We supply a toy brand that sells through large retail chains, and it asks for a lower price at every yearly review. It wants a beginner's toy quadcopter with propeller guards, flown from its existing 2.4 GHz handset. We plan 100,000 a year. This is a cheap product, so assembly time counts as much as the parts do.

The pilots are children and first-time flyers. They fly in living rooms and, on dry days, over short grass. They hit walls, land hard and tip over. The craft must shrug off most of this. What does break must be replaceable at home with small screwdrivers, without opening the body. The pilot must be able to tell nose from tail. No wiring may show.

The brand's charging lead fits one 3.7 V lithium cell with a BT2.0 plug. The cell must come out by hand for charging. A propeller that is held or jammed must not burn out its drive.

| Need | Target or limit |
|---|---|
| Width and depth over everything, for the carton | 360 mm at most |
| Height, for the carton | 130 mm at most |
| Mass, ready to fly | 100 g |
| Hover on one charge | at least 6 minutes |
| Lift at full throttle | at least 1.4 times the weight |
| Room under the belly, for grass | at least 50 mm |
| Craft held by the rim of one guard | 3 N up or down, no lasting bend |
| Drop on to a wooden floor | 1 m, still flies |
| Control distance in the open | 50 m |
| Supply | one cell, 3.7 V |
| Yearly volume | 100,000 |

**Design reasoning**

**What four small motors can lift**

I start with hover, because it settles the drive. My mass budget comes to about 115 g, so each rotor carries 0.28 N. A 140 mm propeller has a disc of 0.0154 m², and the air through it moves at √(0.28 / (2 × 1.2 × 0.0154)) = 2.8 m/s. That is 0.78 W of ideal power. I expect hover at up to 4,400 rpm and 3.3 mN·m, or 1.5 W at the shaft, which makes the blade about half as good as ideal.

The cheapest motor in this class is a brushed coreless one, 7 × 20 mm: 48,000 rpm free at 3.7 V, 0.77 ohm, 1.4 A. It gives 0.73 mN·m per ampere above 0.09 A, so 0.96 mN·m and 3.4 W at 1.4 A. Direct drive would save a gear stage. For the same lift and blade shape, though, torque grows with diameter and power falls with it. The motor's torque allows a propeller of 41 mm at most; its power demands at least 63 mm. No direct propeller satisfies both.

So I gear down, 9 teeth to 56, or 6.2 to 1. At 85 % efficiency the rotor gets 0.96 × 6.2 × 0.85 = 5 mN·m at about 5,500 rpm. Lift goes with speed squared, so full throttle gives (5,500 / 4,400)² = 1.56 times the weight.

In hover each motor draws 0.95 A at about 2.8 V. Four of them and the electronics take about 3 A from the cell. A 400 mAh cell lasts 8 minutes flat, or 7 with an eighth held back. A 600 mAh cell would add some 5 g to a craft that is already too heavy, so I stay with 400.

**Guards set the outline**

The rotors stand in a square of 164 mm, which leaves 24 mm between neighbouring discs. Each guard's hoop lies 78 to 82 mm from its rotor, so the craft measures 324 mm across. The carton would admit propellers of about 155 mm and save a tenth of the power, but longer arms and guards cost mass.

A full ring round each rotor protects best. It needs another 235 degrees of hoop: about 330 mm of an 8 mm² section, 2.5 g each and 10 g in all. I take a hoop of 125 degrees on the outer side. A flat wall meets the hoops 10 mm before the blades. A chair leg between two guards can still reach them, and the blade tips run about 5 mm above the hoop, so something that comes down from above can too. Children fly this, so each hoop must close round its rotor, hook on to the arm at its inner side and rise above the blade tips, which adds at least those 10 g. Whether a finger from above is still hurt has to be tested; if so, bars must cover the blades.

Guards are PP, which bends before it breaks. Three struts, 3.2 mm wide and about 4.2 mm deep at the collar, carry the hoop. If one strut takes all of 3 N at 67 mm, it sees 201 N·mm / 9 mm³ = 22 MPa, against a yield of about 30.

**Two shells make four tubes**

A frame with a loose canopy would be easy to assemble, but each arm would then be an open channel. Two ABS half-shells, screwed together along the arms and in the pods, make closed tubes that also hide the wires. By my estimate the arm's neck has a section modulus of 105 mm³ that way, and 32 if the halves slide on each other.

The skin is 0.9 mm. The upper shell fills over some 145 mm from its sprue, so I don't go thinner to save mass. Both shells part at the seam. The upper shell's sprue lies inside, where its stump can stay.

Eight 3 mm posts on the lower shell enter sockets in the upper one. The farthest two are 239 mm apart, and two mouldings never shrink quite alike. The sockets are therefore slots: 0.15 mm of play across the arm keeps the seam in line, and 0.55 mm along it takes up the difference.

**Holding 9.75 mm between motor and rotor**

With module 0.3, the gear centres must hold closely. Seats in the shells would put every error of two large mouldings into the mesh. I use a small acetal carrier in each pod, with the seats of the motor and of both bushes in one moulding. The motor stands beside the shaft, which keeps the craft low. The motor is pressed in by 0.08 mm. Its sleeve swells away from the shaft, so I mould it 0.05 mm nearer.

The rotor shaft is 2 mm stainless steel, headed from wire, in two oiled bronze bushes 17.7 mm apart. Lift passes from the shaft's head through the wheel's hub into the lower bush. The wheel is acetal and the pinion PA6, since unlike plastics wear less on each other. Tooth force at full throttle is 5 / 8.4 = 0.6 N. The wheel sits in the pod's floor behind a vented cover, held by a toe and one screw, so wheel and shaft come out once the propeller is off.

Propellers are PP, in two hands, with like hands on a diagonal so that yaw can be steered. A flat clocks each on its shaft and one M1.2 screw holds it. The front pair is green and the rear pair black, which tells nose from tail. Each arm also has a white light strip behind a clear PS lens underneath.

**Legs that may be lost**

A fall from 1 m brings 0.115 × 9.81 × 1 = 1.1 J. If the legs give 20 mm like springs, the force peaks at 2 × 1.1 / 0.02 = 110 N, or about 28 N a foot. Each leg is a bowed PP channel on two pegs and one 2 mm screw. The foot stands 32.8 mm outboard of the screw and the leg tips about an edge 8 mm out, so the screw pulls 28 × 24.8 / 8 = 87 N, or 11.6 MPa under its head. I estimate that the joint lets go between 21 and 29 N, so a fall from 1 m can cost a leg, and a fall on one foot probably does.

**Cell, board and wires**

The cell lies in the belly on a hinged door, under a foam pad in an ABS tray. Its plug and socket hang on 50 mm leads and are mated outside the bay. The flight board sits above on four posts. A 31 mm wire aerial, a quarter wave, stands clear of the board. Motor and light leads run in slotted ribs along the arms and end in plugs, so nothing is soldered in final assembly.

A standing motor would draw 3.7 / 0.77 = 4.8 A. The board reads each motor's current, and the firmware must hold it to 2 A and stop all four motors after 0.1 s at that limit. At 2 A the winding makes 3.1 W, so 0.3 J in that time. Four motors at the limit, with the electronics, draw 8.2 A; the plug carries 9 A.

**Order of assembly**

Lenses, light boards, door, tray, flight board and drives all drop into the upright lower shell. The plugs go in, and the upper shell and eight pod screws shut everything in. The craft is turned over for the shell screws, rotor shafts, gear covers and legs, then back for guards, propellers and caps. The cell goes in last. Guards, legs and propellers each come off from outside. The propeller's screw is slotted and the rest are cross-headed, so the spares bag needs two drivers.

**Check against the brief**

- Width and depth: met, 324 mm over the hoops.
- Height: met, 116 mm over the propeller caps.
- Mass: missed. The budget is about 115 g: 40 for shells and small mouldings, 14 motors, 9 drives, 8 propellers, 14 guards, 8 legs, 11 electronics and screws, 11 cell. Closed hoops make it at least 125, so 25 g or more must come out. That is over 60 % of the shells and small mouldings, too much for slimmer shells alone, so propellers, arms and guards must shrink too; stiffness, lift and hover then have to be worked out again.
- Hover: about 7 minutes by calculation, 6.2 at 125 g, or 6.0 with the loss in the motors' leads, which leaves no margin until mass comes out; to be tested.
- Lift: 1.56 times the weight by calculation, 1.44 at 125 g. Each motor's leads, 0.08 ohm, take about 5 % of that, so at 125 g it is missed: mass must come out or the leads grow thicker. To be tested with real blades.
- Belly: met, 63 mm under the door's finger tab, its lowest point.
- Propeller guards: missed, since a chair leg or a finger can still reach the blades. How the closed hoop rises past the blade tips and hooks on to the arm has to be worked out together with the smaller frame.
- Guard rim: the strut stays under yield at 22 MPa, but PP can keep a bend below that. The strut, its screws, and the closed hoop between struts and arm, are to be tested; if a bend stays, the struts must be deeper.
- Drop: to be tested. At 125 g a foot takes 30 N, which probably costs a leg, so the leg's seat must reach farther out past its screw. Legs and guards are the weak pieces; I estimate that a guard starts to yield at roughly 10 N when its struts share the load.
- Jammed propeller: to be tested, since it rests on firmware. Below 2 × 0.77 = 1.5 V a standing motor never reaches the limit, so the firmware must also catch a jam at low throttle.
- Control distance: to be tested with the brand's handset, whose radio protocol we have yet to ask for.
- Supply: met, one 3.7 V cell with a BT2.0 plug, taken out by hand through the latched door.
- Home repair: met for guards, legs, propellers, wheels and rotor shafts; missed for the motors, which lie inside the body, and for the battery door, whose pins the tray shuts in and which must snap in from below. Each tower must grow to take the motor's plug under a screwed cap, and a sprung seat must replace the press fit so that the motor pulls out by hand, which adds mass and assembly time.
- Price: not costed. The 36 screws cost assembly time. Parts, moulds and labour must be costed at 100,000 a year before release, with what can still be saved for the yearly reviews.

One more risk remains. The press seats of motor, bushes, pinion and wheel need closer bands than moulding usually holds, so they must be gauged. At the edge of those bands the gears have barely one pair of teeth in contact.

The model that follows doesn't have the closed hoops, smaller frame, longer leg seats, or removable motors and door yet. All hold up its release: the hoops because a child could be hurt, the others because they change the shells' moulds.

design.py (build123d, millimetres) builds the pieces and their assembly, and ends with product, the parts list, where each made piece names the folder of its shop programs. Its other words: bodies: what moves as one, the first standing still; joins: how the copies of a body hold; joints: a tree, each at 0 in the pose drawn; after: joints that move first; holds_by: the pair that keeps a setting, or hand, or load; stops: copies that meet at the end of a range; couples: gears, screws, belts and cables; cables: drawn only; order: each copy with the way it comes from, and how far; show: about six seconds of the product at work; limbs: a latch, tab or flap that bends as part of its piece; yearly: how many are made in a year; spec: the ratings, loads, sizes and flows of such a product; aside: pushed off its place meanwhile; drives: what moves each axis; balances: it walks, flies, swims or balances; tolerances: datums, sizes and fits that matter, by piece. Part 1 of 2:

FILE: design.py
"""Toy quadcopter: four geared coreless drives in a moulded X shell. The nose points to -y."""

import math
from functools import cache

from build123d import *


# ---- Layout. Heights count from the seam of the shells; u runs out along an arm, v across it.
SEAM = 78  # above the floor
PITCH = 164  # between neighbouring rotors
ARM = PITCH / math.sqrt(2)
ARMS = (225, 315, 45, 135)
TURNS = (-1, 1, -1, 1)
BLADES_AT = (154, 217, 143, 201)
SKIN = 0.9  # wall of the shells
WALL = 1.0
RIB = 0.9
DRAFT = 1
SHUT_DRAFT = 3  # of edges along which the mould's halves shut on each other
GAP = 0.15  # between mouldings

# ---- Shells
PLAN = [(21.2, 21.2), (32, 16.2), (50, 12.4), (70, 10), (90, 9), (103, 9), (116, 9.6)]  # u and v of the seam, from the waist out
TOP_FLANK = [(14.7, 13.3), (10, 11.4), (8.2, 8.4), (6.8, 6.3), (6, 5.3), (6, 5.1), (6.4, 5.1)]  # run and rise from the seam to the crease
BROW = [(15.3, 12.1), (10.6, 10.1), (7.8, 7.4), (5.2, 6)]  # run and rise to the foot of the step under the crown's edge
BROW_LEAN, BROW_FALL = 0.4, 0.1  # slopes of that step and of its ledge
BELLY_FLANK = [(12.5, 13.1), (8.5, 12), (7, 9.7), (5.6, 7.5), (5, 6.1), (5, 5.6), (5.4, 5.4)]
FLANK_LEAN = 0.3  # slope of a flank at the seam
CROWN = (14.3, 5, 49)  # a bell-shaped dome: height in the middle, height far out, spread
BELLY = (13.7, 5, 63)
HULL_R = 110  # the arms end inside the pods
CREASE_R = 0.6  # inside the creases and the crown's step
VENTS = [(46, 4.2, 1.7), (51, 3.8, 1.7), (56, 3.4, 1.7), (61, 3.0, 1.7)]  # u, length, width
TIP_VENTS = [(85.5, 2.6, 1.2), (89, 2.9, 1.2), (92.5, 3.2, 1.2)]
VENT_IN, VENT_SLANT = 1.8, 28  # from the seam to a vent's lower end; the upper ends lean toward the pod
TABS_AT = (32, 70, 89)  # gussets whose tips locate the upper shell
TAB_W, TAB_H = 3, 1.2
COMBS = [(53.5, 1, -3.4), (53.5, -1, -3.4), (70, 1, -1.2), (89, 1, -0.3)]  # u, side and top of the ribs whose slots grip a pair of leads
COMB_V, COMB_SLOT, COMB_DEPTH = 5.3, 1.2, 2.2
SPRUE_AT, SPRUE_D, SPRUE_DRAFT = (-22, 0), 3.2, 1.5  # the upper shell's sprue lies inside, beside the board, where its stump may stay

# ---- Screws: pan head, thread-forming
SCREW_D, LEG_SCREW_D = 1.4, 2
SCREW_HEADS = {SCREW_D: (2.7, 1.16), LEG_SCREW_D: (3.8, 1.66)}  # across and high
SCREW_L, BOARD_SCREW_L, TIP_SCREW_L, LEG_SCREW_L = 6, 8, 10, 8
PILOT_D, CLEAR_D, WELL_D, BOSS_D = 1.1, 1.7, 3.2, 3.1
LEG_PILOT_D, LEG_CLEAR_D = 1.6, 2.2
SHELL_SCREW_U, TIP_SCREW_U = 53, 93  # the outer one also holds the gear cover and the carrier's tail
SHELL_SCREW_Z = -2.5  # the inner screws' seat
BOSS_Z = SHELL_SCREW_Z + WALL  # where the upper shell's bosses end

# ---- Pods, about the rotor's axis
POD_R = 13
BOWL = [(13, 0), (12.3, -2.9), (10, -5)]
BOWL_ROOM = [(12, 0), (11.4, -2.45), (9.6, -4)]
GEAR_WINDOW_R, MOTOR_WINDOW_R, WINDOW_TOP = 9.3, 4.9, -3.6
POST_R, POST_ANGLE, POST_D, POST_TOP, POST_SEAT = 8.8, 70, 3, 4.4, 4.6
EYE_D, EYE_PLAY, SOCKET_D, SOCKET_PLAY = 5.2, 0.3, 4.9, 0.15  # the carrier's eyes and the upper shell's sockets, on those posts
SOCKET_SLOT, SOCKET_LEAD_IN = 0.4, 0.35  # each socket is a slot along its arm: it holds across it, and takes up the difference in the shells' shrinkage
POD_CLEAR_D = 1.8  # for the screws in those posts: ISO 273 coarse
LID_H, LID_EDGE_R = 7, 2.4
LID_COVE_R, NECK_R = 0.6, 0.5  # where turret and tower stand on the lid; where the pod meets its arm
GUARD_SCREW_R, GUARD_SCREW_ANGLE, GUARD_WELL_D = 8.4, 24, 3
TURRET_R, TURRET_H, BRIDGE_W = 5.4, 12.5, 9.4
TURRET_RIBS_AT, TURRET_RIB_W, TURRET_RIB_H = (-60, 0, 60), 1.2, 0.5
TOWER_STEP, TOWER_H = 13.5, 18.3
# height; middle, length, width and corner, at the foot and at the top of each storey
TOWER = [[(0, -10.3, 14.2, 13.4, 4.5), (TOWER_STEP, -10.3, 12.6, 12, 4.2)], [(TOWER_STEP - 2, -10.2, 11.5, 10.4, 3.8), (TOWER_H, -10.2, 11.2, 10, 3.6)]]
TOWER_EDGE_R, TOWER_RIB_V, TOWER_RIB_L, TOWER_RIB_W, TOWER_EAR = 1.2, 5.3, 2.6, 3.2, 0.6  # the ribs up its sides end in ears
TOWER_VENT_L, TOWER_VENT_W, TOWER_VENT_V = 4, 1.3, 2

# ---- Gear cover under the pod: a toe at the far end, a screw in the tail.
CAGE_Z, CAGE_DEPTH, CAGE_WALL, CAGE_FLAT_R, CAGE_TAIL_W = -6.15, 2.55, 1.1, 2.6, 5.4
CAGE_VENT_D, CAGE_VENT_R = 3.4, 5.4
TOE_U, TOE_W, TOE_NOSE, TOE_LEDGE_Z = 9.35, 3.6, 0.7, -2.6
TOE_BACK = TOE_U + CAGE_WALL
PIP_D = 1.6  # under the rotor's shaft, which stands on it at rest

# ---- Drive
MODULE, PINION_TEETH, GEAR_TEETH, PRESSURE_ANGLE = 0.3, 9, 56, 20
PROFILE_SHIFT, ADDENDUM, BACKLASH = 0.35, 0.92, 0.1
MOTOR_U = -MODULE * (PINION_TEETH + GEAR_TEETH) / 2
MOTOR_D, MOTOR_L, MOTOR_Z = 7, 20, -3.5  # coreless motor 720, shaft down
MOTOR_SHAFT_D, MOTOR_SHAFT_L, MOTOR_NOSE_D, MOTOR_NOSE_H = 1, 4, 2.5, 0.5
PINION_Z, PINION_H, PINION_HUB_D, PINION_HUB_H, PINION_LEAD_IN = -6.6, 2.3, 2.2, 1.5, 0.1  # its blind bore stops on the end of the motor's shaft
GEAR_Z, GEAR_FACE, GEAR_RIM_R, GEAR_SPOKES = -5.8, 1.4, 7, 6
GEAR_HUB_D, GEAR_HUB_Z, GEAR_HUB_H, GEAR_BOSS_D = 4.4, -6.5, 2.7, 5.4  # the hub's top carries the lift; the boss under the wheel takes the gate
BUSH_BORE, BUSH_D, BUSH_L, BUSH_PROUD = 2, 4, 2, 0.2
BUSHES_Z = (-3.6, 14.1)
END_PLAY, HUB_PLAY = 0.4, 0.3  # of the shaft, between the lower bush and the pip; between the propeller and the upper bush
SHAFT_D, SHAFT_L, SHAFT_HEAD_D, SHAFT_HEAD_H, KNURL_D, KNURL_L = 1.97, 29.5, 3.2, 0.6, 2.08, 2.4
FLAT_V, FLAT_L = 0.7, 6  # the flat that clocks the propeller: from the axis, and from the shaft's end
CARRIER_T, CARRIER_R, CARRIER_RING_W = 1.2, 11.5, 1.5
TAIL_U, TAIL_Z, TAIL_W, CUP_D = TIP_SCREW_U - ARM, BOSS_Z - CARRIER_T, 1.8, 5.2  # the tail ends in a cup round the upper shell's outer boss
TUBE_D, TUBE_BORE = 5.6, 3.1
SLEEVE_D, SLEEVE_TOP, SLEEVE_LIP, SLEEVE_GRIP = 8.95, 6.5, 0.85, 2.9
FORK_L = 1.1  # two ribs on the sleeve, which grip the motor's leads
BUSH_PRESS, MOTOR_PRESS, PINION_PRESS = 0.05, 0.08, 0.04  # interference; each seat has a shoulder, and bushes and motor are also shut in
SLEEVE_SWELL = 0.05  # the sleeve swells round the motor and moves it away from the shaft, so it is moulded this much nearer
SLEEVE_U = MOTOR_U + SLEEVE_SWELL
MOTOR_ROOM = 0.25  # between the motor and the stop in the tower's roof

# ---- Propeller, from the foot of its hub
PROP_Z = BUSHES_Z[1] + BUSH_L + HUB_PLAY
PROP_R = 70
PROP_BORE = GEAR_HUB_Z + SHAFT_L - PROP_Z  # depth: it stops on the shaft's end, which lines up the screw's holes
HUB_D, HUB_HEAD_D, HUB_HEAD_Z, HUB_H = 5.6, 7.6, 8, 12.5
SPIGOT_D, SPIGOT_TIP_D, SPIGOT_H, SPIGOT_SLIT, HUB_CORE_D = 4.2, 3.8, 5.4, 1, 2  # slit into two springy prongs
# radius; v and height of the leading edge; v and height of the trailing edge; camber
BLADE = [(0, -4.2, 12.0, 13, 2.4, 1.0), (15, -4.6, 11.6, 12, 3.0, 1.2), (42, -4.9, 10.4, 8.6, 5.9, 0.9), (72, -5.1, 9.6, 4.8, 8.4, 0.6)]
BLADE_PLAN = [(0, -3.2), (15, -4.2), (PROP_R, -4.8), (PROP_R, 4.7), (15, 11.7), (4, 2.7), (0, 2.7)]
BLADE_T = [(1.9, 0.8), (1.25, 0.55), (0.9, 0.55), (0.9, 0.55)]  # thickness at those radii, in the middle and at the edges: the root swells toward the hub
BLADE_TIP_R, BLADE_NECK_R = 2, 3  # in plan: at the tip, and where the trailing edge leaves the hub
PROP_SCREW_D, PROP_SCREW_PITCH, PROP_SCREW_L, PROP_SCREW_HEAD_D, PROP_SCREW_HEAD_H = 1.2, 0.25, 3, 1.8, 0.7
PROP_SCREW_Z, PROP_SCREW_SEAT, PROP_SCREW_SINK_D = 3.7, 2.4, 1.4
CAP_D, CAP_H = 7.8, 8.8
CAP_PLAY, CAP_PRESS = 0.05, 0.09  # at the prongs' stiff roots; from the ring up, where they spring
BEAD_Z, BEAD_W, BEAD_FLAT, BEAD_H = 3, 1.2, 0.4, 0.1  # the ring in the cap, which drops into a groove of the prongs

# ---- Guard, about the rotor's axis
HOOP_U, HOOP_R, HOOP_T = 7, 75, 1.6  # the hoop's centre lies outboard of the axis
GUARD_ANGLE, STRUT_W, GUARD_EDGE_R, GUARD_DRAFT = 62.5, 3.2, 0.55, 0.6
GUARD_CORNER_R, GUARD_FLARE_R = 8, 6
COLLAR_R = 15
TONGUE_R, TONGUE_ANGLE, TONGUE_Z, TONGUE_TOP, TONGUE_PLAY, LUG_D = 11.8, 58, 0.1, 3.4, 2, 3.4  # it slides into a notch of the pod; play in degrees
GUARD_UNDER = [(0, 0.2), (20, 0.4), (36, 1.4), (55, 4.3), (65, 7.9), (70, 11.2), (73, 13.3), (76, 14)]  # distance from the hoop's centre, height
GUARD_OVER = [(0, 4.5), (20, 4.5), (36, 4.9), (55, 7.4), (65, 11.7), (70, 16.1), (73, 18.6), (76, 19.3)]

# ---- Leg, from the middle of its sole
FOOT_U = 69.3
LEG_H = 67
# height; middle, front, back and half width of the section
LEG = [(3, -0.5, 3.5, 2.6, 3.5), (16, -3.3, 4.3, 3.5, 3.9), (29, -8, 5.4, 4.7, 4.3), (42, -14.7, 6.4, 6.7, 4.8), (55, -23.6, 7.4, 9.3, 5.3), (LEG_H, -32.8, 8, 12.5, 5.9)]
LEG_BACK_U = 28.5  # the top of the leg is cut back beside the battery box
FOOT = [(1, 0, 7.2), (4.5, -0.4, 4.9), (10, -1.8, 3.4)]  # height, middle, radius
LEG_WALL, LEG_TOP_T, LEG_DRAFT = 0.8, 2.2, 0.7
PEG_D, PEG_PLAY, PEG_L, PEG_V = 2.6, 0.1, 4, 3.6  # a peg each side of the screw
LEG_BOSS_H, LEG_RIB_H = 4.5, 3.6
LEG_SEAT_Z, LEG_SEAT_U = LEG_H - SEAM, FOOT_U + LEG[-1][1]

# ---- Battery bay, door and tray
BAY_Z = -14
BAY_X, BAY_FRONT, BAY_REAR, BAY_CORNER = 13.6, -22.3, 26.6, 7.1  # the opening
BAY_LEDGE, BAY_FRONT_LEDGE, BAY_REAR_LEDGE = 2, 0.7, 1.4
HINGE_Y, HINGE_Z, HINGE_D, HINGE_X, HINGE_PLAY = -18.5, -10.5, 2.4, 15.1, 0.25
KNUCKLE_W, CRADLE_L = 7, 2.5
DOOR_T, DOOR_HEEL, DOOR_GAP, DOOR_OPEN = 1.4, 2.4, 0.2, 95
DOOR_TOP = BAY_Z + DOOR_T
LATCH_W, LATCH_T, LATCH_Y, LATCH_TOP, LATCH_BARB, LATCH_TAB = 10, 1, 22, -2.4, 1, 1
LATCH_BEND_R = 0.75  # inside the loop's crown
LATCH_RELIEF = 0.2  # under the barb's tip, which dips as it swings off its ledge; the slope locks itself
BATTERY_T, BATTERY_W, BATTERY_L, BATTERY_Y = 7.5, 25, 32, -0.6  # pouch cell 752530 with its protection board
PAD_L, PAD_W, PAD_T, PAD_Z = 18, 10, 3, -3  # soft polyurethane foam, squeezed by 30 %, at which it gives 15 kPa
TRAY_X, TRAY_FRONT, TRAY_REAR, TRAY_Z, TRAY_WALL, TRAY_RIM_GAP = 14.1, -18.2, 17, -4, 1.1, 0.3
TRAY_WINDOW_L, TRAY_WINDOW_W, TRAY_NOTCH_X, TRAY_NOTCH_W = 19, 6.5, -8.5, 6
TRAY_CORNER_R, TRAY_EDGE_R, TRAY_COVE_R = 1.9, 1, 0.6  # in plan; where roof and walls meet, outside and inside
# The cell's plug and its socket (BT2.0) both hang on leads, are mated outside the bay, and lie on the door between tray and latch
POWER_L, POWER_W, POWER_T, POWER_PITCH, POWER_NOSE, POWER_PIN_D = 7, 6.2, 3, 3, 3.5, 1
POWER_AT = (1, (TRAY_REAR + LATCH_Y) / 2, DOOR_TOP + POWER_W / 2)

# ---- Flight board
BOARD_X, BOARD_Y, BOARD_T, BOARD_Z = 19.5, 18, 0.8, -1.6
BOARD_TAB, BOARD_TAB_W, BOARD_CORNER = 24.5, 11, 2
BOARD_HOLES = [(sx * 16.6, sy * 11) for sx, sy in ((-1, -1), (1, -1), (1, 1), (-1, 1))]
MOTOR_SOCKETS = [(sx * 10, sy * 14.5) for sx, sy in ((-1, -1), (1, -1), (1, 1), (-1, 1))]
LIGHT_SOCKETS = [(sx * 16.4, sy * 5.6) for sx, sy in ((-1, -1), (1, -1), (1, 1), (-1, 1))]
POWER_PADS, POWER_HOLE_D = [(2, 16.2), (0, 13.3)], 1.1  # plus and minus
SWITCH_AT, AERIAL_AT = (22, 0), (0, -16.3)
# length, width, height, pin pitch, pin, hole, how far the plug stands out, and the body's middle beside the pins
MOTOR_PLUG = (5.9, 4.5, 6, 2, 0.5, 0.75, 1.8, -0.55)  # JST PH
LIGHT_PLUG = (4.25, 3.2, 4.2, 1.25, 0.32, 0.5, 1.4, 0.45)  # Molex PicoBlade
PLUG_GRIP = 0.04
AERIAL_D, AERIAL_PATH = 0.5, [(0, 0, -1.6), (0, 0, 3), (0, -7.5, 3), (-20, -13.5, 3)]  # a quarter wave: 31 above the board
SWITCH_L, SWITCH_W, SWITCH_H, SWITCH_PIN_PITCH, SWITCH_HOLE_D = 8.5, 3.7, 3.5, 2.5, 0.9
LEVER_L, LEVER_W, LEVER_H, SWITCH_TRAVEL = 2, 1.5, 5, 2
SWITCH_WELL_X, SWITCH_WELL_W, SWITCH_WELL_Z = 18.6, 11, -7.2

# ---- Arm lights
LENS_U, LENS_L, LENS_W, LENS_Z, LENS_WALL = 72.5, 21, 5.4, -4.6, 0.85
LENS_DEPTH, LENS_SLOPE = 3.2, 5.5
STRIP_L, STRIP_W, STRIP_T, STRIP_PIN_U, STRIP_PIN_D, STRIP_ROOM = 28, 7, 0.8, 12.2, 1, 0.2
STRIP_PIN_HOLE_D, STRIP_LEADS, STRIP_LEAD_D = 1.3, (-7.6, -5.4), 0.7
KEEPER_Z = LENS_Z + LENS_WALL + STRIP_T + STRIP_ROOM  # where the blades end that hold a light board down

ON_Z = (Align.CENTER, Align.CENTER, Align.MIN)
UNDER_Z = (Align.CENTER, Align.CENTER, Align.MAX)


def along(rows, at):
    """The value of a table between two of its rows."""
    (a, low), (b, high) = next(pair for pair in zip(rows, rows[1:]) if at <= pair[1][0])
    return low + (high - low) * (at - a) / (b - a)


def polar(radius, angle):
    return radius * math.cos(math.radians(angle)), radius * math.sin(math.radians(angle))


def peg(d, tip, root, draft=DRAFT):
    """A drafted boss or core pin: d across at the height tip, wider at root."""
    way = math.copysign(1, root - tip)
    return Solid.make_cone(d / 2, d / 2 + abs(root - tip) * math.tan(math.radians(draft)), abs(root - tip), Plane((0, 0, tip), z_dir=(0, 0, way)))


def drafted(plan, root, tip, draft=DRAFT):
    """A plan at the height root, which narrows by the draft toward tip."""
    base = Plane((0, 0, root), z_dir=(0, 0, tip - root))
    solid = Solid.extrude(plan.face().translate(base.origin), (0, 0, tip - root))
    return solid.draft(solid.faces().sort_by(Axis.Z)[1:-1], base, draft) if draft else solid


def slab(length, width, corner=0.0):
    with BuildSketch() as plan:
        RectangleRounded(length, width, corner) if corner else Rectangle(length, width)
    return plan.sketch


def oval(length, width):
    with BuildSketch() as plan:
        SlotOverall(length, width)
    return plan.sketch


def each_arm(*spots):
    """The given spots, repeated on the four arms."""
    return Locations(*[Rot(0, 0, angle) * Pos(*spot) for angle in ARMS for spot in spots])


POSTS = [polar(POST_R, side * POST_ANGLE) for side in (1, -1)]
GUARD_SCREWS = [polar(GUARD_SCREW_R, side * GUARD_SCREW_ANGLE) for side in (1, -1)]
WINDOWS = [(0, GEAR_WINDOW_R), (MOTOR_U, MOTOR_WINDOW_R)]  # u and radius


# ---------------------------------------------------------------- shells
def dome(shape, radius):
    middle, far, spread = shape
    return far + (middle - far) * math.exp(-((radius / spread) ** 2))


def stations():
    """The seam on the side that faces +x, from one arm's tip through the waist to the next: points, each with its way inward."""
    half = [Vector(u + v, u - v) / math.sqrt(2) for u, v in PLAN]
    seam = [Vector(p.X, -p.Y) for p in half[:0:-1]] + half
    ways = [(seam[min(k + 1, len(seam) - 1)] - seam[max(k - 1, 0)]).normalized() for k in range(len(seam))]
    return [(p, Vector(-way.Y, way.X)) for p, way in zip(seam, ways)]


def flank(rows, side, wall):
    """The flank that faces +x; wall inside the skin."""
    sections = []
    for (p, way), (run, rise) in zip(stations(), rows[:0:-1] + rows):
        bow, points = (run - FLANK_LEAN * rise) / rise**2, []
        for h in (rise * step / 5 for step in range(-1, 7)):
            slope = FLANK_LEAN + 2 * bow * h
            inward = wall / math.hypot(1, slope)
            points.append(p + way * (FLANK_LEAN * h + bow * h**2 + inward) + Vector(0, 0, side * (h - inward * slope)))
        sections.append(Edge.make_spline(points, parameters=list(range(len(points)))))
    return Shell.make_loft([Wire([s]) for s in sections]).face()


def brow(wall):
    """The rebate that sets the crown off from that flank, and runs out along both arms."""
    skip, steps, wide, high = len(PLAN) - len(BROW), 16, 7, 3
    foot = Edge.make_spline([p + way * run + Vector(0, 0, rise) for (p, way), (run, rise) in zip(stations()[skip:-skip], BROW[:0:-1] + BROW)])
    with BuildPart() as rebate:
        for at in (k / steps for k in range(steps + 1)):
            ahead = Vector((foot % at).X, (foot % at).Y)
            with BuildSketch(Plane(foot @ at, x_dir=(-ahead.Y, ahead.X), z_dir=ahead)), Locations((0.7 * wall, -wall)):
                Polygon((0, 0), (BROW_LEAN * high, high), (-wide, high), (-wide, -BROW_FALL * wide), align=None)
        loft()
    return rebate.part


@cache
def hull(side, wall=0.0):
    """The X above (1) or below (-1) the seam: a shallow dome with four flanks cut from it. With wall: the room inside."""
    rows, shape = (TOP_FLANK, CROWN) if side > 0 else (BELLY_FLANK, BELLY)
    grid = [HULL_R * k / 6 for k in range(-7, 8)]
    top = Face.make_surface_from_array_of_points([[(x, y, side * (dome(shape, math.hypot(x, y)) - wall)) for y in grid] for x in grid], tol=0.005, min_deg=5, max_deg=5)
    with BuildPart() as body:
        with Locations((0, 0, side * (shape[0] - wall / 2))):
            Cylinder(HULL_R - wall, 2 * shape[0])
        add(Solid.extrude(top, (0, 0, side * 3 * shape[0])), mode=Mode.SUBTRACT)
        scoop = Solid.extrude(flank(rows, side, wall), (HULL_R, 0, 0))
        for cutter in (scoop, brow(wall)) if side > 0 else (scoop,):
            for angle in (0, 90):
                with PolarLocations(0, 2, angle):
                    add(cutter, mode=Mode.SUBTRACT)
        if wall:  # round the edges of the dome and the four flanks, but for those at the seam and the arms' ends
            curved = body.faces().filter_by(GeomType.BSPLINE)
            fillet(curved.sort_by(SortBy.AREA)[-5:].edges() - (body.faces() - curved).edges(), CREASE_R)
    return body.part


def vent_pins(vents, root, tip, slant=VENT_SLANT):
    """The slots in the arms' flanks, which widen away from the seam."""
    with BuildPart() as slots:
        for u, length, width in vents:
            for side in (1, -1):
                with each_arm((u, side * (along(PLAN, u) - VENT_IN - length / 2))):
                    add(drafted(oval(length, width), root, tip, -0.7), rotation=(0, 0, side * (90 + slant)))
    return slots.part


def sector(inner, outer, angle):
    """Part of a ring, to the angle each side of +x."""
    with BuildSketch() as plan:
        Circle(outer)
        Circle(inner, mode=Mode.SUBTRACT)
        Polygon((0, 0), polar(2 * outer, -angle), (2 * outer, 0), polar(2 * outer, angle), align=None, mode=Mode.INTERSECT)
    return plan.sketch


def pod_top(wall=0.0):
    """Lid, turret and motor tower as one solid, without their ribs. With wall: the room inside."""
    skirt, lid, turret = POD_R - wall, LID_H - wall, TURRET_R - wall
    with BuildPart() as body:
        with BuildSketch(Plane.XZ) as profile:
            Polygon((0, 0), (skirt, 0), (skirt - 0.2, lid), (turret, lid), (turret - 0.3, TURRET_H - wall), (0, TURRET_H - wall), align=None)
            fillet(profile.vertices().sort_by(Axis.X)[-2], LID_EDGE_R - wall)
            fillet(profile.vertices().group_by(Axis.Y)[-1].sort_by(Axis.X)[-1], 1.2 - wall)
        revolve(axis=Axis.Z)
        for rows in TOWER:
            with BuildPart() as storey:
                for z, middle, length, width, corner in rows:
                    with BuildSketch(Plane.XY.offset(max(z - wall, 0))), Locations((middle, 0)):
                        RectangleRounded(length - 2 * wall, width - 2 * wall, corner - wall)
                loft(ruled=True)
                if rows is TOWER[-1]:
                    fillet(storey.edges().group_by(Axis.Z)[-1], TOWER_EDGE_R - wall)
        with Locations((-TURRET_R, 0)):  # turret and tower run together
            add(drafted(slab(TURRET_R * 1.5, BRIDGE_W - 2 * wall), 0, TURRET_H - 1.3 - wall, 2))
        if not wall:
            flat = body.faces().sort_by_distance((TURRET_R + WALL, 0, LID_H))[0]
            fillet(flat.edges() - body.faces().filter_by(GeomType.TORUS).edges(), LID_COVE_R)
    return body.part


@cache
def upper_blank():
    """The upper shell without its through openings. Its arms run on into the pods' tops, so that each arm is a closed tube to its end."""
    with BuildPart() as pod_room:
        add(pod_top(RIB))
        with Locations(*POSTS):  # sockets that go over the lower shell's posts and clamp the carrier
            add(drafted(oval(SOCKET_D + SOCKET_SLOT, SOCKET_D), 0, LID_H, -0.5), mode=Mode.SUBTRACT)
        with Locations(*[Rot(0, 0, side * POST_ANGLE) * Pos(CARRIER_R, 0) for side in (1, -1)]):  # tied to the skirt
            add(drafted(slab(2 * WALL, POST_D), LID_H, 0, 0.5), mode=Mode.SUBTRACT)
        with Locations(*POSTS):
            add(drafted(oval(POST_D + SOCKET_PLAY + SOCKET_SLOT, POST_D + SOCKET_PLAY), POST_SEAT, 0, -0.5))
            add(drafted(oval(POST_D + SOCKET_SLOT, POST_D), SOCKET_LEAD_IN, 0, -45))
        with Locations(*GUARD_SCREWS):  # seats for the guard's lugs
            add(peg(GUARD_WELL_D + 2 * RIB, TONGUE_TOP, LID_H), mode=Mode.SUBTRACT)
        with Locations((MOTOR_U + (MOTOR_D + 1) / 2, 0, MOTOR_Z + MOTOR_L + MOTOR_ROOM)):  # stop over the motor's rim
            Box(3.4, WALL, 2 * WALL, align=ON_Z, mode=Mode.SUBTRACT)
    with BuildPart() as fittings:  # of one arm
        for u in (SHELL_SCREW_U, TIP_SCREW_U):
            roof = dome(CROWN, u) - SKIN
            with Locations((u, 0)):
                add(peg(BOSS_D, BOSS_Z, roof + SKIN / 2))
                add(peg(PILOT_D - 0.1, min(roof - 0.2, SCREW_L - 1), BOSS_Z, 0.5), mode=Mode.SUBTRACT)
        for u in (LENS_U - STRIP_PIN_U, LENS_U + STRIP_PIN_U):  # blades that hold the light board down
            with Locations((u, 0)):
                add(drafted(slab(RIB + 0.2, 3.4), dome(CROWN, u) - SKIN * 0.6, KEEPER_Z, 0.6))
    with BuildPart() as wells:  # for the screws' heads
        with Locations(*POSTS):
            add(peg(WELL_D, POST_SEAT + WALL, LID_H + WALL))
        with Locations(*GUARD_SCREWS):
            add(peg(GUARD_WELL_D, TONGUE_TOP + WALL, LID_H + WALL))
    with BuildPart() as ribs:  # of one tower and its turret
        with Locations((MOTOR_U, TOWER_RIB_V), (MOTOR_U, -TOWER_RIB_V)):
            add(drafted(slab(TOWER_RIB_L, TOWER_RIB_W), LID_H - 3, TOWER_H + TOWER_EAR, 3))
        with Locations(*[Rot(0, 0, angle) * Pos(TURRET_R - TURRET_RIB_H, 0) for angle in TURRET_RIBS_AT]):
            add(drafted(slab(4 * TURRET_RIB_H, TURRET_RIB_W), LID_H - 1, TURRET_H - 1.4, 2))
    stump = sprue_stump()
    with BuildPart() as shell:
        add(hull(1))
        with each_arm((ARM, 0)):
            add(pod_top())
            fillet(shell.edges(Select.NEW) - shell.edges().group_by(Axis.Z)[0], NECK_R)
            add(ribs.part)
            add(pod_room.part, mode=Mode.SUBTRACT)
            add(wells.part, mode=Mode.SUBTRACT)
        add(hull(1, SKIN) - stump, mode=Mode.SUBTRACT)
        add(stump.split(Plane.XY.offset(WALL), Keep.BOTTOM))
        with each_arm((0, 0)):
            add(fittings.part)
    return shell.part


def sprue_stump(end=KEEPER_Z):
    """It widens toward the shell, and is clipped level with the blades"""
    root = CROWN[0] / 2
    return peg(SPRUE_D - 2 * (root - end) * math.tan(math.radians(SPRUE_DRAFT)), end, CROWN[0], SPRUE_DRAFT).translate(SPRUE_AT)


@cache
def upper_openings():
    """The vents; what else the outer half of the mould forms; and what the inner half forms."""
    with BuildPart() as holes:  # of one pod
        with Locations((0, 0, TURRET_H - RIB / 2)):
            Cylinder(TUBE_D / 2 + 0.35, 2 * WALL)
        with Locations(*[(*at, POST_SEAT + WALL / 2) for at in POSTS]):
            Cylinder(POD_CLEAR_D / 2, 2 * WALL)
        with Locations(*[(*at, TONGUE_TOP + WALL / 2) for at in GUARD_SCREWS]):
            Cylinder(CLEAR_D / 2, 2 * WALL)
        with BuildSketch(Plane.XY.offset(TOWER_H - RIB / 2)):
            with Locations((MOTOR_U, TOWER_VENT_V), (MOTOR_U, -TOWER_VENT_V)):
                SlotOverall(TOWER_VENT_L, TOWER_VENT_W)
        extrude(amount=WALL, both=True)
    with BuildPart() as vents:
        add(vent_pins(VENTS, WALL / 2, CROWN[0]))
        add(vent_pins(TIP_VENTS, WALL / 2, CROWN[0], 0))
    with BuildPart() as outer:
        with each_arm((ARM, 0)):
            add(holes.part)
    with BuildPart() as inner:
        with each_arm((ARM, 0)):  # notch for the guard's tongue
            add(drafted(sector(TONGUE_R - 0.3, POD_R + WALL, TONGUE_ANGLE + TONGUE_PLAY), 0, TONGUE_TOP, SHUT_DRAFT))
    return vents.part, outer.part, inner.part


def make_upper_shell():
    with BuildPart() as shell:
        add(upper_blank())
        for opening in upper_openings():
            add(opening, mode=Mode.SUBTRACT)
    return shell.part


def bay_plan(side=0.0, front=0.0, rear=0.0):
    """The battery opening, grown at its sides and ends."""
    x, start, end = BAY_X + side, BAY_FRONT - front, BAY_REAR + rear
    with BuildSketch() as plan:
        Polygon((-x, start), (x, start), (x, end - BAY_CORNER), (x - BAY_CORNER, end), (BAY_CORNER - x, end), (-x, end - BAY_CORNER), align=None)
        fillet(plan.vertices(), 0.4 + rear)
    return plan.sketch


def battery_box(wall):
    return bay_plan(BAY_LEDGE + wall, BAY_FRONT_LEDGE + wall, BAY_REAR_LEDGE + wall)


def bowl(profile, top=0.0):
    with BuildPart() as pod:
        with BuildSketch(Plane.XZ):
            with BuildLine():
                ThreePointArc(*profile)
                Polyline(profile[-1], (0, profile[-1][1]), (0, top), *([(profile[0][0], top)] if top else []), profile[0])
            make_face()
        revolve(axis=Axis.Z)
    return pod.part


def leg_section(middle, front, back, half, lean=-LEG_DRAFT):
    """Round in front; behind its widest line the sides are straight, with draft."""
    rear = half + back * math.tan(math.radians(lean))
    with BuildSketch() as plan:
        with BuildLine():
            Bezier([(middle + front * k * 4 / 3, half * s) for k, s in ((0, -1), (1, -0.9), (1, 0.9), (0, 1))])
            Polyline((middle, half), (middle - back, rear), (middle - back, -rear), (middle, -half))
        make_face()
    return plan.sketch


def leg_seat(grow):
    """The outline of a leg's top, in an arm's coordinates."""
    _, _, front, back, half = LEG[-1]
    with BuildSketch() as plan:
        add(leg_section(LEG_SEAT_U, front + grow, back + grow, half + grow))
        Rectangle(2 * (LEG_BACK_U - grow), PITCH, mode=Mode.SUBTRACT)
    return plan.sketch


def cage_plan():
    """The outline of a gear cover and of its seat, about the rotor's axis."""
    with BuildSketch() as plan:
        for u, radius in WINDOWS:
            with Locations((u, 0)):
                Circle(radius + RIB)
        with Locations(((TIP_SCREW_U - ARM) / 2, 0)):
            SlotCenterToCenter(ARM - TIP_SCREW_U, CAGE_TAIL_W)
    return plan.sketch


def switch_well(wall=0.0):
    return drafted(slab(SWITCH_WELL_W + 2 * wall, SWITCH_WELL_W + 2 * wall, 2 + wall), BAY_Z, SWITCH_WELL_Z + wall, 2).translate((SWITCH_WELL_X + SWITCH_WELL_W / 2, 0))


@cache
def lower_room():
    """The inside of the lower shell, less the ribs, wells and seats that grow from its walls"""
    with BuildPart() as fittings:  # of one arm
        with Locations((SHELL_SCREW_U, 0)):  # screw well
            add(peg(WELL_D + 2 * RIB, SHELL_SCREW_Z + WALL, BAY_Z))
        with Locations((TIP_SCREW_U, 0)):  # tube for the outer screw, which carries the carrier's tail, and a cross rib
            add(peg(CLEAR_D + 2 * WALL, TAIL_Z, BAY_Z))
            add(drafted(slab(RIB + 0.2, 2 * POD_R), BAY_Z / 2, TAIL_Z - 0.5))
        with Locations(*[(u, side * along(PLAN, u)) for u in TABS_AT for side in (1, -1)]):  # gussets
            add(drafted(slab(RIB + 0.25, 2 * TAB_W + 0.25), BAY_Z, 0, 0.5))
        for u, side, top in COMBS:
            start = WELL_D / 2 + RIB / 2 if u < LENS_U - STRIP_L / 2 else COMB_V - COMB_SLOT / 2 - RIB
            with Locations((u, side * (start + along(PLAN, u)) / 2)):
                add(drafted(slab(RIB + 0.25, along(PLAN, u) - start + 0.2), BAY_Z, top, 0.5))
            with Locations((u, side * COMB_V)):
                add(drafted(slab(3 * RIB, COMB_SLOT), top - COMB_DEPTH, WALL, -0.5), mode=Mode.SUBTRACT)
        with Locations((LENS_U, 0)):  # collar for the lens
            add(drafted(oval(LENS_L + 2 * WALL + 0.4, LENS_W + 2 * WALL + 0.4), BAY_Z, LENS_Z))
        extrude(leg_seat(GAP + WALL).translate((0, 0, LEG_SEAT_Z + WALL)), dir=(0, 0, -1), amount=4 * WALL)  # floor over the leg
        with Locations((LEG_SEAT_U, 0)):  # boss for the leg's screw and pegs, and a rib from the battery box to the screw well
            add(drafted(oval(2 * PEG_V + PEG_D + 2 * RIB + 0.2, PEG_D + 2 * RIB + 0.2), LEG_SEAT_Z, LEG_SEAT_Z + LEG_BOSS_H), rotation=(0, 0, 90))
        with Locations(((LEG_BACK_U + SHELL_SCREW_U) / 2 - WALL, 0)):
            add(drafted(slab(SHELL_SCREW_U - LEG_BACK_U - 2 * WALL, RIB + 0.1), LEG_SEAT_Z, LEG_SEAT_Z + LEG_RIB_H, 0.5))
        with Locations(*[(ARM + u, v) for u, v in POSTS]):  # brackets under the posts
            add(peg(EYE_D - 0.4, -CARRIER_T, BOWL[-1][1]))
        ledges = [(side * POST_ANGLE, BOSS_D, -CARRIER_T) for side in (1, -1)]  # that tie them to the bowl
        for angle, width, top in ledges + [(0, TOE_W + 2 * (GAP + WALL), TOE_LEDGE_Z)]:  # and one for the gear cover's toe
            with Locations(Pos(ARM, 0) * Rot(0, 0, angle) * Pos(POD_R, 0)):
                add(drafted(slab(2 * (POD_R - GEAR_WINDOW_R - 0.5), width), BOWL[-1][1], top))
    with BuildPart() as bay_fittings:
        with Locations(*BOARD_HOLES):  # posts for tray and board
            add(peg(BOSS_D, TRAY_Z, BAY_Z))
            add(peg(PILOT_D - 0.1, BAY_Z + 3 * WALL, TRAY_Z, 0.5), mode=Mode.SUBTRACT)
        with Locations((0, HINGE_Y)), GridLocations(2 * (BAY_X + 0.1) + CRADLE_L, HINGE_D + HINGE_PLAY + CRADLE_L, 2, 2):  # cradles for the door's pins
            add(drafted(slab(CRADLE_L, CRADLE_L), BAY_Z + WALL / 2, HINGE_Z + HINGE_D / 3, 0.6))
        with Locations((0, HINGE_Y, HINGE_Z - (HINGE_D + HINGE_PLAY) / 2)), GridLocations(2 * (BAY_X + 0.2) + CRADLE_L, 0, 2, 1):
            Box(CRADLE_L, HINGE_D + 2 * WALL, 2 * WALL, align=UNDER_Z)
        add(switch_well(WALL))
    with BuildPart() as room:
        add(drafted(battery_box(0), -WALL * 2, BAY_Z + WALL))
        with each_arm((ARM, 0)):
            add(bowl(BOWL_ROOM, SKIN / 2))
        add(hull(-1, SKIN))
        add(bay_fittings.part, mode=Mode.SUBTRACT)
        with each_arm((0, 0)):
            add(fittings.part, mode=Mode.SUBTRACT)
    return room.part


@cache
def lower_blank():
    """The lower shell without its through openings."""
    with BuildPart() as posts:  # of one arm
        for u in TABS_AT:
            inner, outer = along(PLAN, u) - TAB_W, along(PLAN, u) - SKIN - 2 * GAP
            with BuildSketch(Plane.YZ.offset(u)):
                Polygon((inner, 0), (outer, 0), (outer - 0.6 * TAB_H, TAB_H), (inner + 0.1, TAB_H), align=None)
                mirror(about=Plane.YZ)
            extrude(amount=RIB / 2, both=True)
        with Locations(*[(ARM + u, v) for u, v in POSTS]):  # for the carrier and the upper shell
            add(peg(POST_D, POST_TOP, -CARRIER_T, 0.5))
    with BuildPart() as hollows:  # of one arm
        with Locations((SHELL_SCREW_U, 0)):  # well for the head
            add(peg(WELL_D, SHELL_SCREW_Z, BAY_Z))
        with Locations(*[(ARM + u, v) for u, v in POSTS]):
            add(peg(PILOT_D - 0.1, WINDOW_TOP + WALL, POST_TOP, 0.5))
        extrude(leg_seat(GAP).translate((0, 0, LEG_SEAT_Z)), dir=(0, 0, -1), amount=4 * WALL)
    with BuildPart() as shell:
        add(drafted(battery_box(WALL), -WALL * 2, BAY_Z))  # battery box
        with each_arm((ARM, 0)):
            add(bowl(BOWL))
            add(drafted(cage_plan(), CAGE_Z, WINDOW_TOP, -DRAFT))  # seat for the gear cover
        with each_arm((0, 0, LEG_SEAT_Z)):  # flat seats for the legs
            add(drafted(leg_seat(0), 0, 2 * WALL, 0))
        add(hull(-1))
        add(switch_well(), mode=Mode.SUBTRACT)
        add(lower_room(), mode=Mode.SUBTRACT)
        with each_arm((0, 0)):
            add(posts.part)
            add(hollows.part, mode=Mode.SUBTRACT)
    return shell.part


@cache
def lower_openings():
    """The vents; what else the outer half of the mould forms."""
    with BuildPart() as outer:
        for u, radius in WINDOWS:
            with each_arm((ARM + u, 0, WINDOW_TOP)):
                Cylinder(radius, 4 * WALL, align=UNDER_Z)
        with BuildSketch(Plane.XY.offset(BAY_Z + WALL + 0.3)):
            add(bay_plan())
        extrude(amount=-2 * WALL)
        with each_arm((SHELL_SCREW_U, 0), (TIP_SCREW_U, 0)):
            add(peg(CLEAR_D + 0.1, SHELL_SCREW_Z + 1.5 * WALL, CAGE_Z - WALL, 0.5))
        with each_arm((ARM + TOE_U, 0, TOE_LEDGE_Z + WALL / 2)):  # notch for the gear cover's toe
            add(drafted(slab(2 * (CAGE_WALL + 0.1), TOE_W + 2 * GAP), 0, -5 * WALL, -0.5))
        for d, spots in ((LEG_PILOT_D, [(LEG_SEAT_U, 0)]), (PEG_D, [(LEG_SEAT_U, PEG_V), (LEG_SEAT_U, -PEG_V)])):
            with each_arm(*spots):
                add(peg(d, LEG_SEAT_Z + LEG_BOSS_H + WALL / 2, LEG_SEAT_Z - WALL / 2, 0.5))
        with Locations((*SWITCH_AT, SWITCH_WELL_Z + WALL / 2)):
            Box(LEVER_W + 1, LEVER_L + SWITCH_TRAVEL + 1, 2 * WALL)
    with BuildPart() as inner:
        with each_arm((LENS_U, 0)):
            add(drafted(oval(LENS_L + 2 * GAP, LENS_W + 2 * GAP), LENS_Z + WALL / 2, LENS_Z - LENS_DEPTH - 2 * WALL))
    return vent_pins(VENTS, -WALL, BAY_Z), outer.part, inner.part


def make_lower_shell():
    with BuildPart() as shell:
        add(lower_blank())
        for opening in lower_openings():
            add(opening, mode=Mode.SUBTRACT)
    return shell.part


# ---------------------------------------------------------------- gear cover
def dish(radius, wall=0.0):
    """A shallow cone under the seat. With wall: the room inside."""
    floor = CAGE_Z - CAGE_DEPTH + wall
    with BuildPart() as body:
        with BuildSketch(Plane.XZ):
            rim = [(radius - wall, CAGE_Z)] if wall else [(radius - 0.4, CAGE_Z - WALL), (radius, CAGE_Z)]
            Polygon((0, floor), (CAGE_FLAT_R - wall / 5, floor), *rim, (0, CAGE_Z), align=None)
        revolve(axis=Axis.Z)
    return body.part


@cache
def cage_blank():
    nose, top, sole = TOE_LEDGE_Z + 0.1, TOE_LEDGE_Z + 0.1 + CAGE_WALL, CAGE_Z - WALL
    with BuildPart() as toe:
        with BuildSketch(Plane.XZ):
            Polygon((TOE_U - 0.8, sole), (TOE_BACK - 0.08, sole), (TOE_BACK, nose), (TOE_BACK + TOE_NOSE, nose), (TOE_BACK + TOE_NOSE, top),
                    (TOE_U + 0.04, top), (TOE_U - 0.04, CAGE_Z), (TOE_U - 0.8, CAGE_Z), align=None)
        extrude(amount=TOE_W / 2, both=True)
        add(drafted(slab(3 * POD_R, TOE_W), sole, top + WALL, 0.6), mode=Mode.INTERSECT)
    with BuildPart() as cage:
        with BuildSketch(Plane.XY.offset(CAGE_Z)), Locations(((TIP_SCREW_U - ARM + MOTOR_U) / 2, 0)):  # tail
            SlotCenterToCenter(ARM + MOTOR_U - TIP_SCREW_U, CAGE_TAIL_W)
        extrude(amount=-WALL)
        add(toe.part)
        for wall, mode in ((0, Mode.ADD), (CAGE_WALL, Mode.SUBTRACT)):
            for u, radius in WINDOWS:
                with Locations((u, 0)):
                    add(dish(radius + RIB, wall), mode=mode)
        add(peg(PIP_D, GEAR_HUB_Z - SHAFT_HEAD_H - END_PLAY / 2, CAGE_Z - CAGE_DEPTH + WALL, 30))
    return cage.part


@cache
def cage_openings():
    """Air for the motor, a slot for its pinion's hub, and the screw's hole."""
    with BuildPart() as holes:
        with BuildSketch(Plane.XY.offset(CAGE_Z)):
            with PolarLocations(CAGE_VENT_R, 6, 30):
                Circle(CAGE_VENT_D / 2)
            with Locations((MOTOR_U + TOE_NOSE / 2, 0)):
                SlotCenterToCenter(TOE_NOSE, PINION_HUB_D + 0.8)
            with Locations((TIP_SCREW_U - ARM, 0)):
                Circle(CLEAR_D / 2)
        extrude(amount=-2 * CAGE_DEPTH)
    return holes.part


def make_gear_cover():
    with BuildPart() as cage:
        add(cage_blank())
        add(cage_openings(), mode=Mode.SUBTRACT)
    return cage.part


# ---------------------------------------------------------------- drive
def make_carrier():
    """Clamped between the shells at three places: two eyes and the tail."""
    low, high = BUSHES_Z[0] + BUSH_PROUD, BUSHES_Z[1] + BUSH_L - BUSH_PROUD
    bush_seat, motor_seat = BUSH_D - BUSH_PRESS, MOTOR_D - MOTOR_PRESS
    with BuildPart() as carrier:
        with BuildSketch():
            Circle(CARRIER_R)
            Circle(CARRIER_R - CARRIER_RING_W, mode=Mode.SUBTRACT)
            add(sector(CARRIER_R / 2, POD_R, POST_ANGLE), mode=Mode.SUBTRACT)
            with Locations(*[Rot(0, 0, a) * Pos(CARRIER_R / 2, 0) for a in (POST_ANGLE, 180, -POST_ANGLE)]):
                Rectangle(CARRIER_R - 1, CARRIER_RING_W)
            with Locations(*POSTS):
                Circle(EYE_D / 2)
                Circle((POST_D + EYE_PLAY) / 2, mode=Mode.SUBTRACT)
        extrude(amount=-CARRIER_T)
        with BuildSketch():
            with Locations(((TAIL_U + SLEEVE_U) / 2, 0)):
                Rectangle(SLEEVE_U - TAIL_U, TAIL_W)
            with Locations((TAIL_U, 0)):
                Circle(CUP_D / 2)
        extrude(amount=TAIL_Z)
        with Locations((TAIL_U, 0)):
            add(peg(BOSS_D + 0.2, BOSS_Z, 0, 5), mode=Mode.SUBTRACT)
            Hole(CLEAR_D / 2)
        with Locations(*[(SLEEVE_U - SLEEVE_D / 2, side * (COMB_SLOT + RIB) / 2) for side in (1, -1)]):  # fork for the leads
            add(drafted(slab(2 * FORK_L, RIB), TAIL_Z / 2, SLEEVE_TOP - 0.5, 0.5))
        add(peg(TUBE_D, high, 0, 0.55))
        add(peg(TUBE_D + 0.19, low, 0))
        with Locations((SLEEVE_U, 0)):
            add(peg(SLEEVE_D - 0.2, SLEEVE_TOP, 0, 0.75))
            add(peg(SLEEVE_D - 0.1, MOTOR_Z - SLEEVE_LIP, 0, 0.7))
        with Locations((SLEEVE_U / 2 + 0.7, 0)):  # web between tube and sleeve
            add(drafted(slab(4, RIB + 0.25), 0, SLEEVE_TOP - 1))
        with Locations((0, 0, MOTOR_Z)):  # room for the main gear
            Cylinder(GEAR_WINDOW_R - 0.2, 2 * SLEEVE_LIP, align=UNDER_Z, mode=Mode.SUBTRACT)
        add(peg(TUBE_BORE, low, high, 0.55), mode=Mode.SUBTRACT)
        with Locations((0, 0, BUSHES_Z[0]), (0, 0, BUSHES_Z[1])):
            Cylinder(bush_seat / 2, BUSH_L, align=ON_Z, mode=Mode.SUBTRACT)
        with Locations((SLEEVE_U, 0, MOTOR_Z)):
            Cylinder(motor_seat / 2, SLEEVE_GRIP, align=ON_Z, mode=Mode.SUBTRACT)
            add(peg(motor_seat, SLEEVE_GRIP, MOTOR_L, 0.52), mode=Mode.SUBTRACT)
            Cylinder(MOTOR_D / 2 - 1.2, 4 * SLEEVE_LIP, mode=Mode.SUBTRACT)
        mouths = [e for e in carrier.edges().filter_by(GeomType.CIRCLE) if abs(e.arc_center.Z - SLEEVE_TOP) < 0.01 and e.radius < MOTOR_D / 2 + 0.2]
        mouths += [e for e in carrier.edges().filter_by(GeomType.CIRCLE) if abs(abs(e.arc_center.Z - (low + high) / 2) - (high - low) / 2) < 0.01 and abs(e.radius - bush_seat / 2) < 0.01]
        chamfer(mouths, 0.25)
    return carrier.part


def gear_plan(teeth, shift):
    """Involute teeth, the first on +x."""
    angle = math.radians(PRESSURE_ANGLE)
    pitch = MODULE * teeth / 2
    base, root, tip = pitch * math.cos(angle), pitch + MODULE * (shift - 1.25), pitch + MODULE * (shift + ADDENDUM)
    involute = lambda a: math.tan(a) - a
    thick = MODULE * (math.pi / 2 + 2 * shift * math.tan(angle)) - BACKLASH / 2
    half = lambda r: math.degrees(thick / (2 * pitch) + involute(angle) - involute(math.acos(min(base / r, 1))))
    flank = (root, (max(root, base) + tip) / 2, tip)
    with BuildSketch() as plan:
        with BuildLine():
            for k in range(teeth):
                at, step = 360 * k / teeth, 360 / teeth
                for side in (1, -1):
                    if root < base:
                        Line(polar(root, at + side * half(base)), polar(base, at + side * half(base)))
                    ThreePointArc([polar(max(r, base), at + side * half(r)) for r in flank])
                Line(polar(tip, at - half(tip)), polar(tip, at + half(tip)))
                Line(polar(root, at + half(root)), polar(root, at + step - half(root)))
        make_face()
    return plan.sketch


def make_pinion():
    bore, floor = MOTOR_SHAFT_D - PINION_PRESS, MOTOR_Z - MOTOR_SHAFT_L - PINION_Z
    with BuildPart() as pinion:
        extrude(gear_plan(PINION_TEETH, PROFILE_SHIFT), PINION_H, dir=(0, 0, 1))
        Cylinder(PINION_HUB_D / 2, PINION_HUB_H, align=UNDER_Z)
        with Locations((0, 0, PINION_H)):
            CounterSinkHole(bore / 2, bore / 2 + PINION_LEAD_IN, PINION_H - floor, 60)
    return pinion.part

def make_main_gear():
    with BuildPart() as gear:
        with BuildSketch(Plane.XY.offset(GEAR_Z - GEAR_HUB_Z)):
            add(gear_plan(GEAR_TEETH, -PROFILE_SHIFT), rotation=180 / GEAR_TEETH)
            with BuildSketch(mode=Mode.PRIVATE) as windows:
                Circle(GEAR_RIM_R)
                Circle(GEAR_BOSS_D / 2 + 0.2, mode=Mode.SUBTRACT)
                with PolarLocations(GEAR_RIM_R / 2, GEAR_SPOKES):
                    Rectangle(GEAR_RIM_R + 1, 1.2, mode=Mode.SUBTRACT)
                fillet(windows.vertices(), 0.5)
            add(windows.sketch, mode=Mode.SUBTRACT)
        extrude(amount=GEAR_FACE)
        Cylinder(GEAR_HUB_D / 2, GEAR_HUB_H, align=ON_Z)
        Cylinder(GEAR_BOSS_D / 2, GEAR_Z - GEAR_HUB_Z, align=ON_Z)
        Hole(BUSH_BORE / 2)
        chamfer(gear.edges().group_by(Axis.Z)[0].sort_by(SortBy.RADIUS)[0], 0.2)
    return gear.part


def make_rotor_shaft():
    """Headed, knurled under the head, ground with a flat, and tapped across for the propeller's screw."""
    with BuildPart() as shaft:
        Cylinder(SHAFT_HEAD_D / 2, SHAFT_HEAD_H, align=UNDER_Z)
        Cylinder(KNURL_D / 2, KNURL_L, align=ON_Z)
        Cylinder(SHAFT_D / 2, SHAFT_L, align=ON_Z)
        chamfer(shaft.edges().group_by(Axis.Z)[-1], 0.2)
        fillet(shaft.edges().group_by(Axis.Z)[0], 0.2)
        with Locations((0, -FLAT_V, SHAFT_L - FLAT_L)):
            Box(SHAFT_D, SHAFT_D, FLAT_L, align=(Align.CENTER, Align.MAX, Align.MIN), mode=Mode.SUBTRACT)
        with Locations(Location((0, -FLAT_V, PROP_Z + PROP_SCREW_Z - GEAR_HUB_Z), (90, 0, 0))):
            CounterSinkHole(PROP_SCREW_D / 2, PROP_SCREW_SINK_D / 2, SHAFT_D, 90)
    return shaft.part


def make_bush():
    with BuildPart() as bush:
        Cylinder(BUSH_D / 2, BUSH_L, align=ON_Z)
        Hole(BUSH_BORE / 2)
        chamfer(bush.edges().filter_by(GeomType.CIRCLE), 0.15)
    return bush.part


def make_motor_can():
    with BuildPart() as can:
        Cylinder(MOTOR_D / 2, MOTOR_L, align=ON_Z)
        fillet(can.edges().group_by(Axis.Z)[0], 0.4)
        Cylinder(MOTOR_NOSE_D / 2, MOTOR_NOSE_H, align=UNDER_Z)
        with Locations((0, 0, MOTOR_L)):  # the brush cap lies inside the rolled rim
            Cylinder(MOTOR_D / 2 - 0.5, 0.8, mode=Mode.SUBTRACT)
        with PolarLocations(MOTOR_D * 0.3, 3, 90):  # vent dimples
            Cylinder(0.35, 1.2, mode=Mode.SUBTRACT)
        with Locations((0, 0, -MOTOR_NOSE_H)):
            Cylinder(MOTOR_SHAFT_D / 2 + 0.03, MOTOR_L - 1.5, align=ON_Z, mode=Mode.SUBTRACT)
    return can.part


def make_motor_shaft():
    with BuildPart() as shaft:
        with Locations((0, 0, -MOTOR_SHAFT_L)):
            Cylinder(MOTOR_SHAFT_D / 2, MOTOR_SHAFT_L + MOTOR_L - 3, align=ON_Z)
        chamfer(shaft.edges().group_by(Axis.Z)[0], 0.1)
    return shaft.part


# ---------------------------------------------------------------- propeller
def camber_line(row, lift=0.0, bulge=0.0):
    """Leading edge, middle and trailing edge of a blade's section."""
    _, lead_v, lead_z, trail_v, trail_z, camber = row
    upright = math.hypot(trail_v - lead_v, trail_z - lead_z) / (trail_v - lead_v)
    return [(lead_v, lead_z + lift), ((lead_v + trail_v) / 2, (lead_z + trail_z) / 2 + (camber + bulge) * upright), (trail_v, trail_z + lift)]


@cache
def blade():
    with BuildPart() as sheet:
        for row, (middle, edge) in zip(BLADE, BLADE_T):
            with BuildSketch(Plane.YZ.offset(row[0])):
                with BuildLine():
                    over, under = (Spline(camber_line(row, s * edge / 2, s * middle / 2)) for s in (1, -1))
                    Line(over @ 0, under @ 0)
                    Line(over @ 1, under @ 1)
                make_face()
        loft()
        with BuildSketch() as plan:
            Polygon(*BLADE_PLAN, align=None)
            fillet(plan.vertices().group_by(Axis.X)[-1], BLADE_TIP_R)
            fillet(plan.vertices().sort_by(Axis.Y)[-1], BLADE_TIP_R / 2)
            fillet(plan.vertices().sort_by_distance(BLADE_PLAN[-2])[0], BLADE_NECK_R)
        extrude(amount=2 * HUB_H, mode=Mode.INTERSECT)
    return sheet.part


def bead(radius, foot=0.0):
    """The profile of the ring that holds the cap, or of its groove, with a ramp each way"""
    return [(radius - inward, foot + BEAD_Z + width / 2) for inward, width in ((0, -BEAD_W), (BEAD_H, -BEAD_FLAT), (BEAD_H, BEAD_FLAT), (0, BEAD_W))]


def shaft_seat():
    """The hub's bore: round at its mouth, then with a ramp to the flat"""
    flat, start = FLAT_V + (BUSH_BORE - SHAFT_D) / 2, PROP_BORE - FLAT_L + 0.3
    with BuildPart() as seat:
        Cylinder(BUSH_BORE / 2, PROP_BORE, align=ON_Z)
        with BuildSketch(Plane.YZ):
            Polygon((-BUSH_BORE, start - 1), (-flat, start + 1), (-flat, PROP_BORE), (-BUSH_BORE, PROP_BORE), align=None)
        extrude(amount=BUSH_BORE, both=True, mode=Mode.SUBTRACT)
    return seat.part


def make_propeller_a():
    """Turns clockwise, seen from above."""
    top = HUB_H + SPIGOT_H
    with BuildPart() as propeller:
        with BuildSketch(Plane.XZ):
            Polygon((0, 0), (HUB_D / 2 - 0.1, 0), (HUB_D / 2 + 0.1, HUB_HEAD_Z - 1.5), (HUB_HEAD_D / 2, HUB_HEAD_Z + 1.5), (HUB_HEAD_D / 2, HUB_H),
                    (SPIGOT_D / 2, HUB_H), *bead(SPIGOT_D / 2, HUB_H), (SPIGOT_TIP_D / 2, top), (0, top), align=None)
        revolve(axis=Axis.Z)
        with PolarLocations(0, 2):
            add(blade())
        add(peg(HUB_CORE_D, PROP_BORE + WALL, top, 0.5), mode=Mode.SUBTRACT)
        add(drafted(slab(SPIGOT_SLIT, HUB_D), HUB_H, top, -0.5), mode=Mode.SUBTRACT)
        add(shaft_seat(), mode=Mode.SUBTRACT)
        chamfer(propeller.edges().group_by(Axis.Z)[0].sort_by(SortBy.RADIUS)[0], 0.3)
        with Locations(Location((0, -PROP_SCREW_SEAT, PROP_SCREW_Z), (90, 0, 0))):
            CounterBoreHole(PROP_SCREW_D / 2 + 0.05, PROP_SCREW_HEAD_D / 2 + 0.15, 0.001, PROP_SCREW_SEAT)
    return propeller.part


def make_propeller_b():
    """Turns anticlockwise."""
    with BuildPart() as propeller:
        add(make_propeller_a())
        mirror(about=Plane.YZ, mode=Mode.REPLACE)
    return propeller.part


def make_cap():
    with BuildPart() as cap:
        with BuildSketch(Plane.XZ):
            with BuildLine():
                mouth, bore = (SPIGOT_D + CAP_PLAY) / 2, (SPIGOT_D - CAP_PRESS) / 2
                outside = Bezier((CAP_D / 2, 0), (CAP_D / 2 - 0.1, CAP_H * 0.5), (CAP_D * 0.28, CAP_H), (0, CAP_H))
                inside = Bezier((bore, SPIGOT_H + 0.3), (bore - 0.3, CAP_H * 0.75), (CAP_D * 0.13, CAP_H - 1.2), (0, CAP_H - 1.2))
                Polyline(outside @ 0, (mouth + 0.3, 0), (mouth, 0.3), (mouth, BEAD_Z - BEAD_W * 3 / 4), *bead(bore)[1:], inside @ 0)
                Line(inside @ 1, outside @ 1)
            make_face()
        revolve(axis=Axis.Z)
    return cap.part


def make_propeller_screw():
    with BuildPart() as screw:
        Cylinder(PROP_SCREW_HEAD_D / 2, PROP_SCREW_HEAD_H, align=ON_Z)
        fillet(screw.edges().group_by(Axis.Z)[-1], 0.25)
        with Locations((0, 0, PROP_SCREW_HEAD_H)):
            Box(2 * PROP_SCREW_HEAD_D, 0.3, PROP_SCREW_HEAD_H, mode=Mode.SUBTRACT)
        Cylinder(PROP_SCREW_D / 2, PROP_SCREW_L, align=UNDER_Z)
        chamfer(screw.edges().group_by(Axis.Z)[0], 0.15)
    return screw.part


# ---------------------------------------------------------------- guard and leg
def fan(radius, start, end, grow, middle=HOOP_U):
    """A disc between two rays from the rotor's axis, each moved outward by grow."""
    with BuildSketch() as plan:
        with Locations((middle, 0)):
            Circle(radius)
        for angle, side in ((start, -1), (end, 1)):
            with Locations(Rot(0, 0, angle) * Pos(0, side * (HOOP_R + grow))):
                Rectangle(3 * HOOP_R, 2 * HOOP_R, mode=Mode.SUBTRACT)
    return plan.sketch


def guard_plan():
    """The outline, and one window."""
    with BuildSketch() as outline:
        add(fan(HOOP_R, -GUARD_ANGLE, GUARD_ANGLE, STRUT_W / 2))
        fillet(outline.vertices().filter_by(lambda p: abs(p.Y) > POD_R), GUARD_CORNER_R)
        fillet(outline.vertices().sort_by(Axis.X)[0], 5)
    with BuildSketch() as window:
        add(fan(HOOP_R - HOOP_T, 0, GUARD_ANGLE, -STRUT_W / 2))
        Circle(COLLAR_R, mode=Mode.SUBTRACT)
        flare, corner = window.vertices().sort_by(Axis.X)[-1], window.vertices().sort_by(Axis.Y)[-1]
        fillet(window.vertices().sort_by_distance((0, 0))[:2], 2.5)
        fillet(window.vertices().sort_by_distance(flare)[0], GUARD_FLARE_R)
        fillet(window.vertices().sort_by_distance(corner)[0], GUARD_CORNER_R - 2)
    return outline.sketch, window.sketch


def guard_band(under, over):
    """All that lies between two profiles, turned about the hoop's centre."""
    with BuildPart() as band:
        with BuildSketch(Plane.XZ):
            with BuildLine():
                low, high = (Spline(profile, tangents=[(1, 0), (1, 0)]) for profile in (under, over))
                Line(low @ 0, high @ 0)
                Line(low @ 1, high @ 1)
            make_face()
        revolve(axis=Axis.Z)
    return band.part.rotate(Axis.Z, 180).translate((HOOP_U, 0))


def tongue_plan():
    """What lies inside the pod: a curved tongue, and two lugs for the guard's own screws"""
    with BuildSketch() as plan:
        add(sector(TONGUE_R, POD_R + 3 * GAP, TONGUE_ANGLE))
        with Locations(*[Rot(0, 0, side * GUARD_SCREW_ANGLE) * Pos(GUARD_SCREW_R, 0) for side in (1, -1)]):
            Circle(LUG_D / 2)
            Rectangle(POD_R - GUARD_SCREW_R - WALL / 2, LUG_D - WALL, align=(Align.MIN, Align.CENTER))
    return plan.sketch
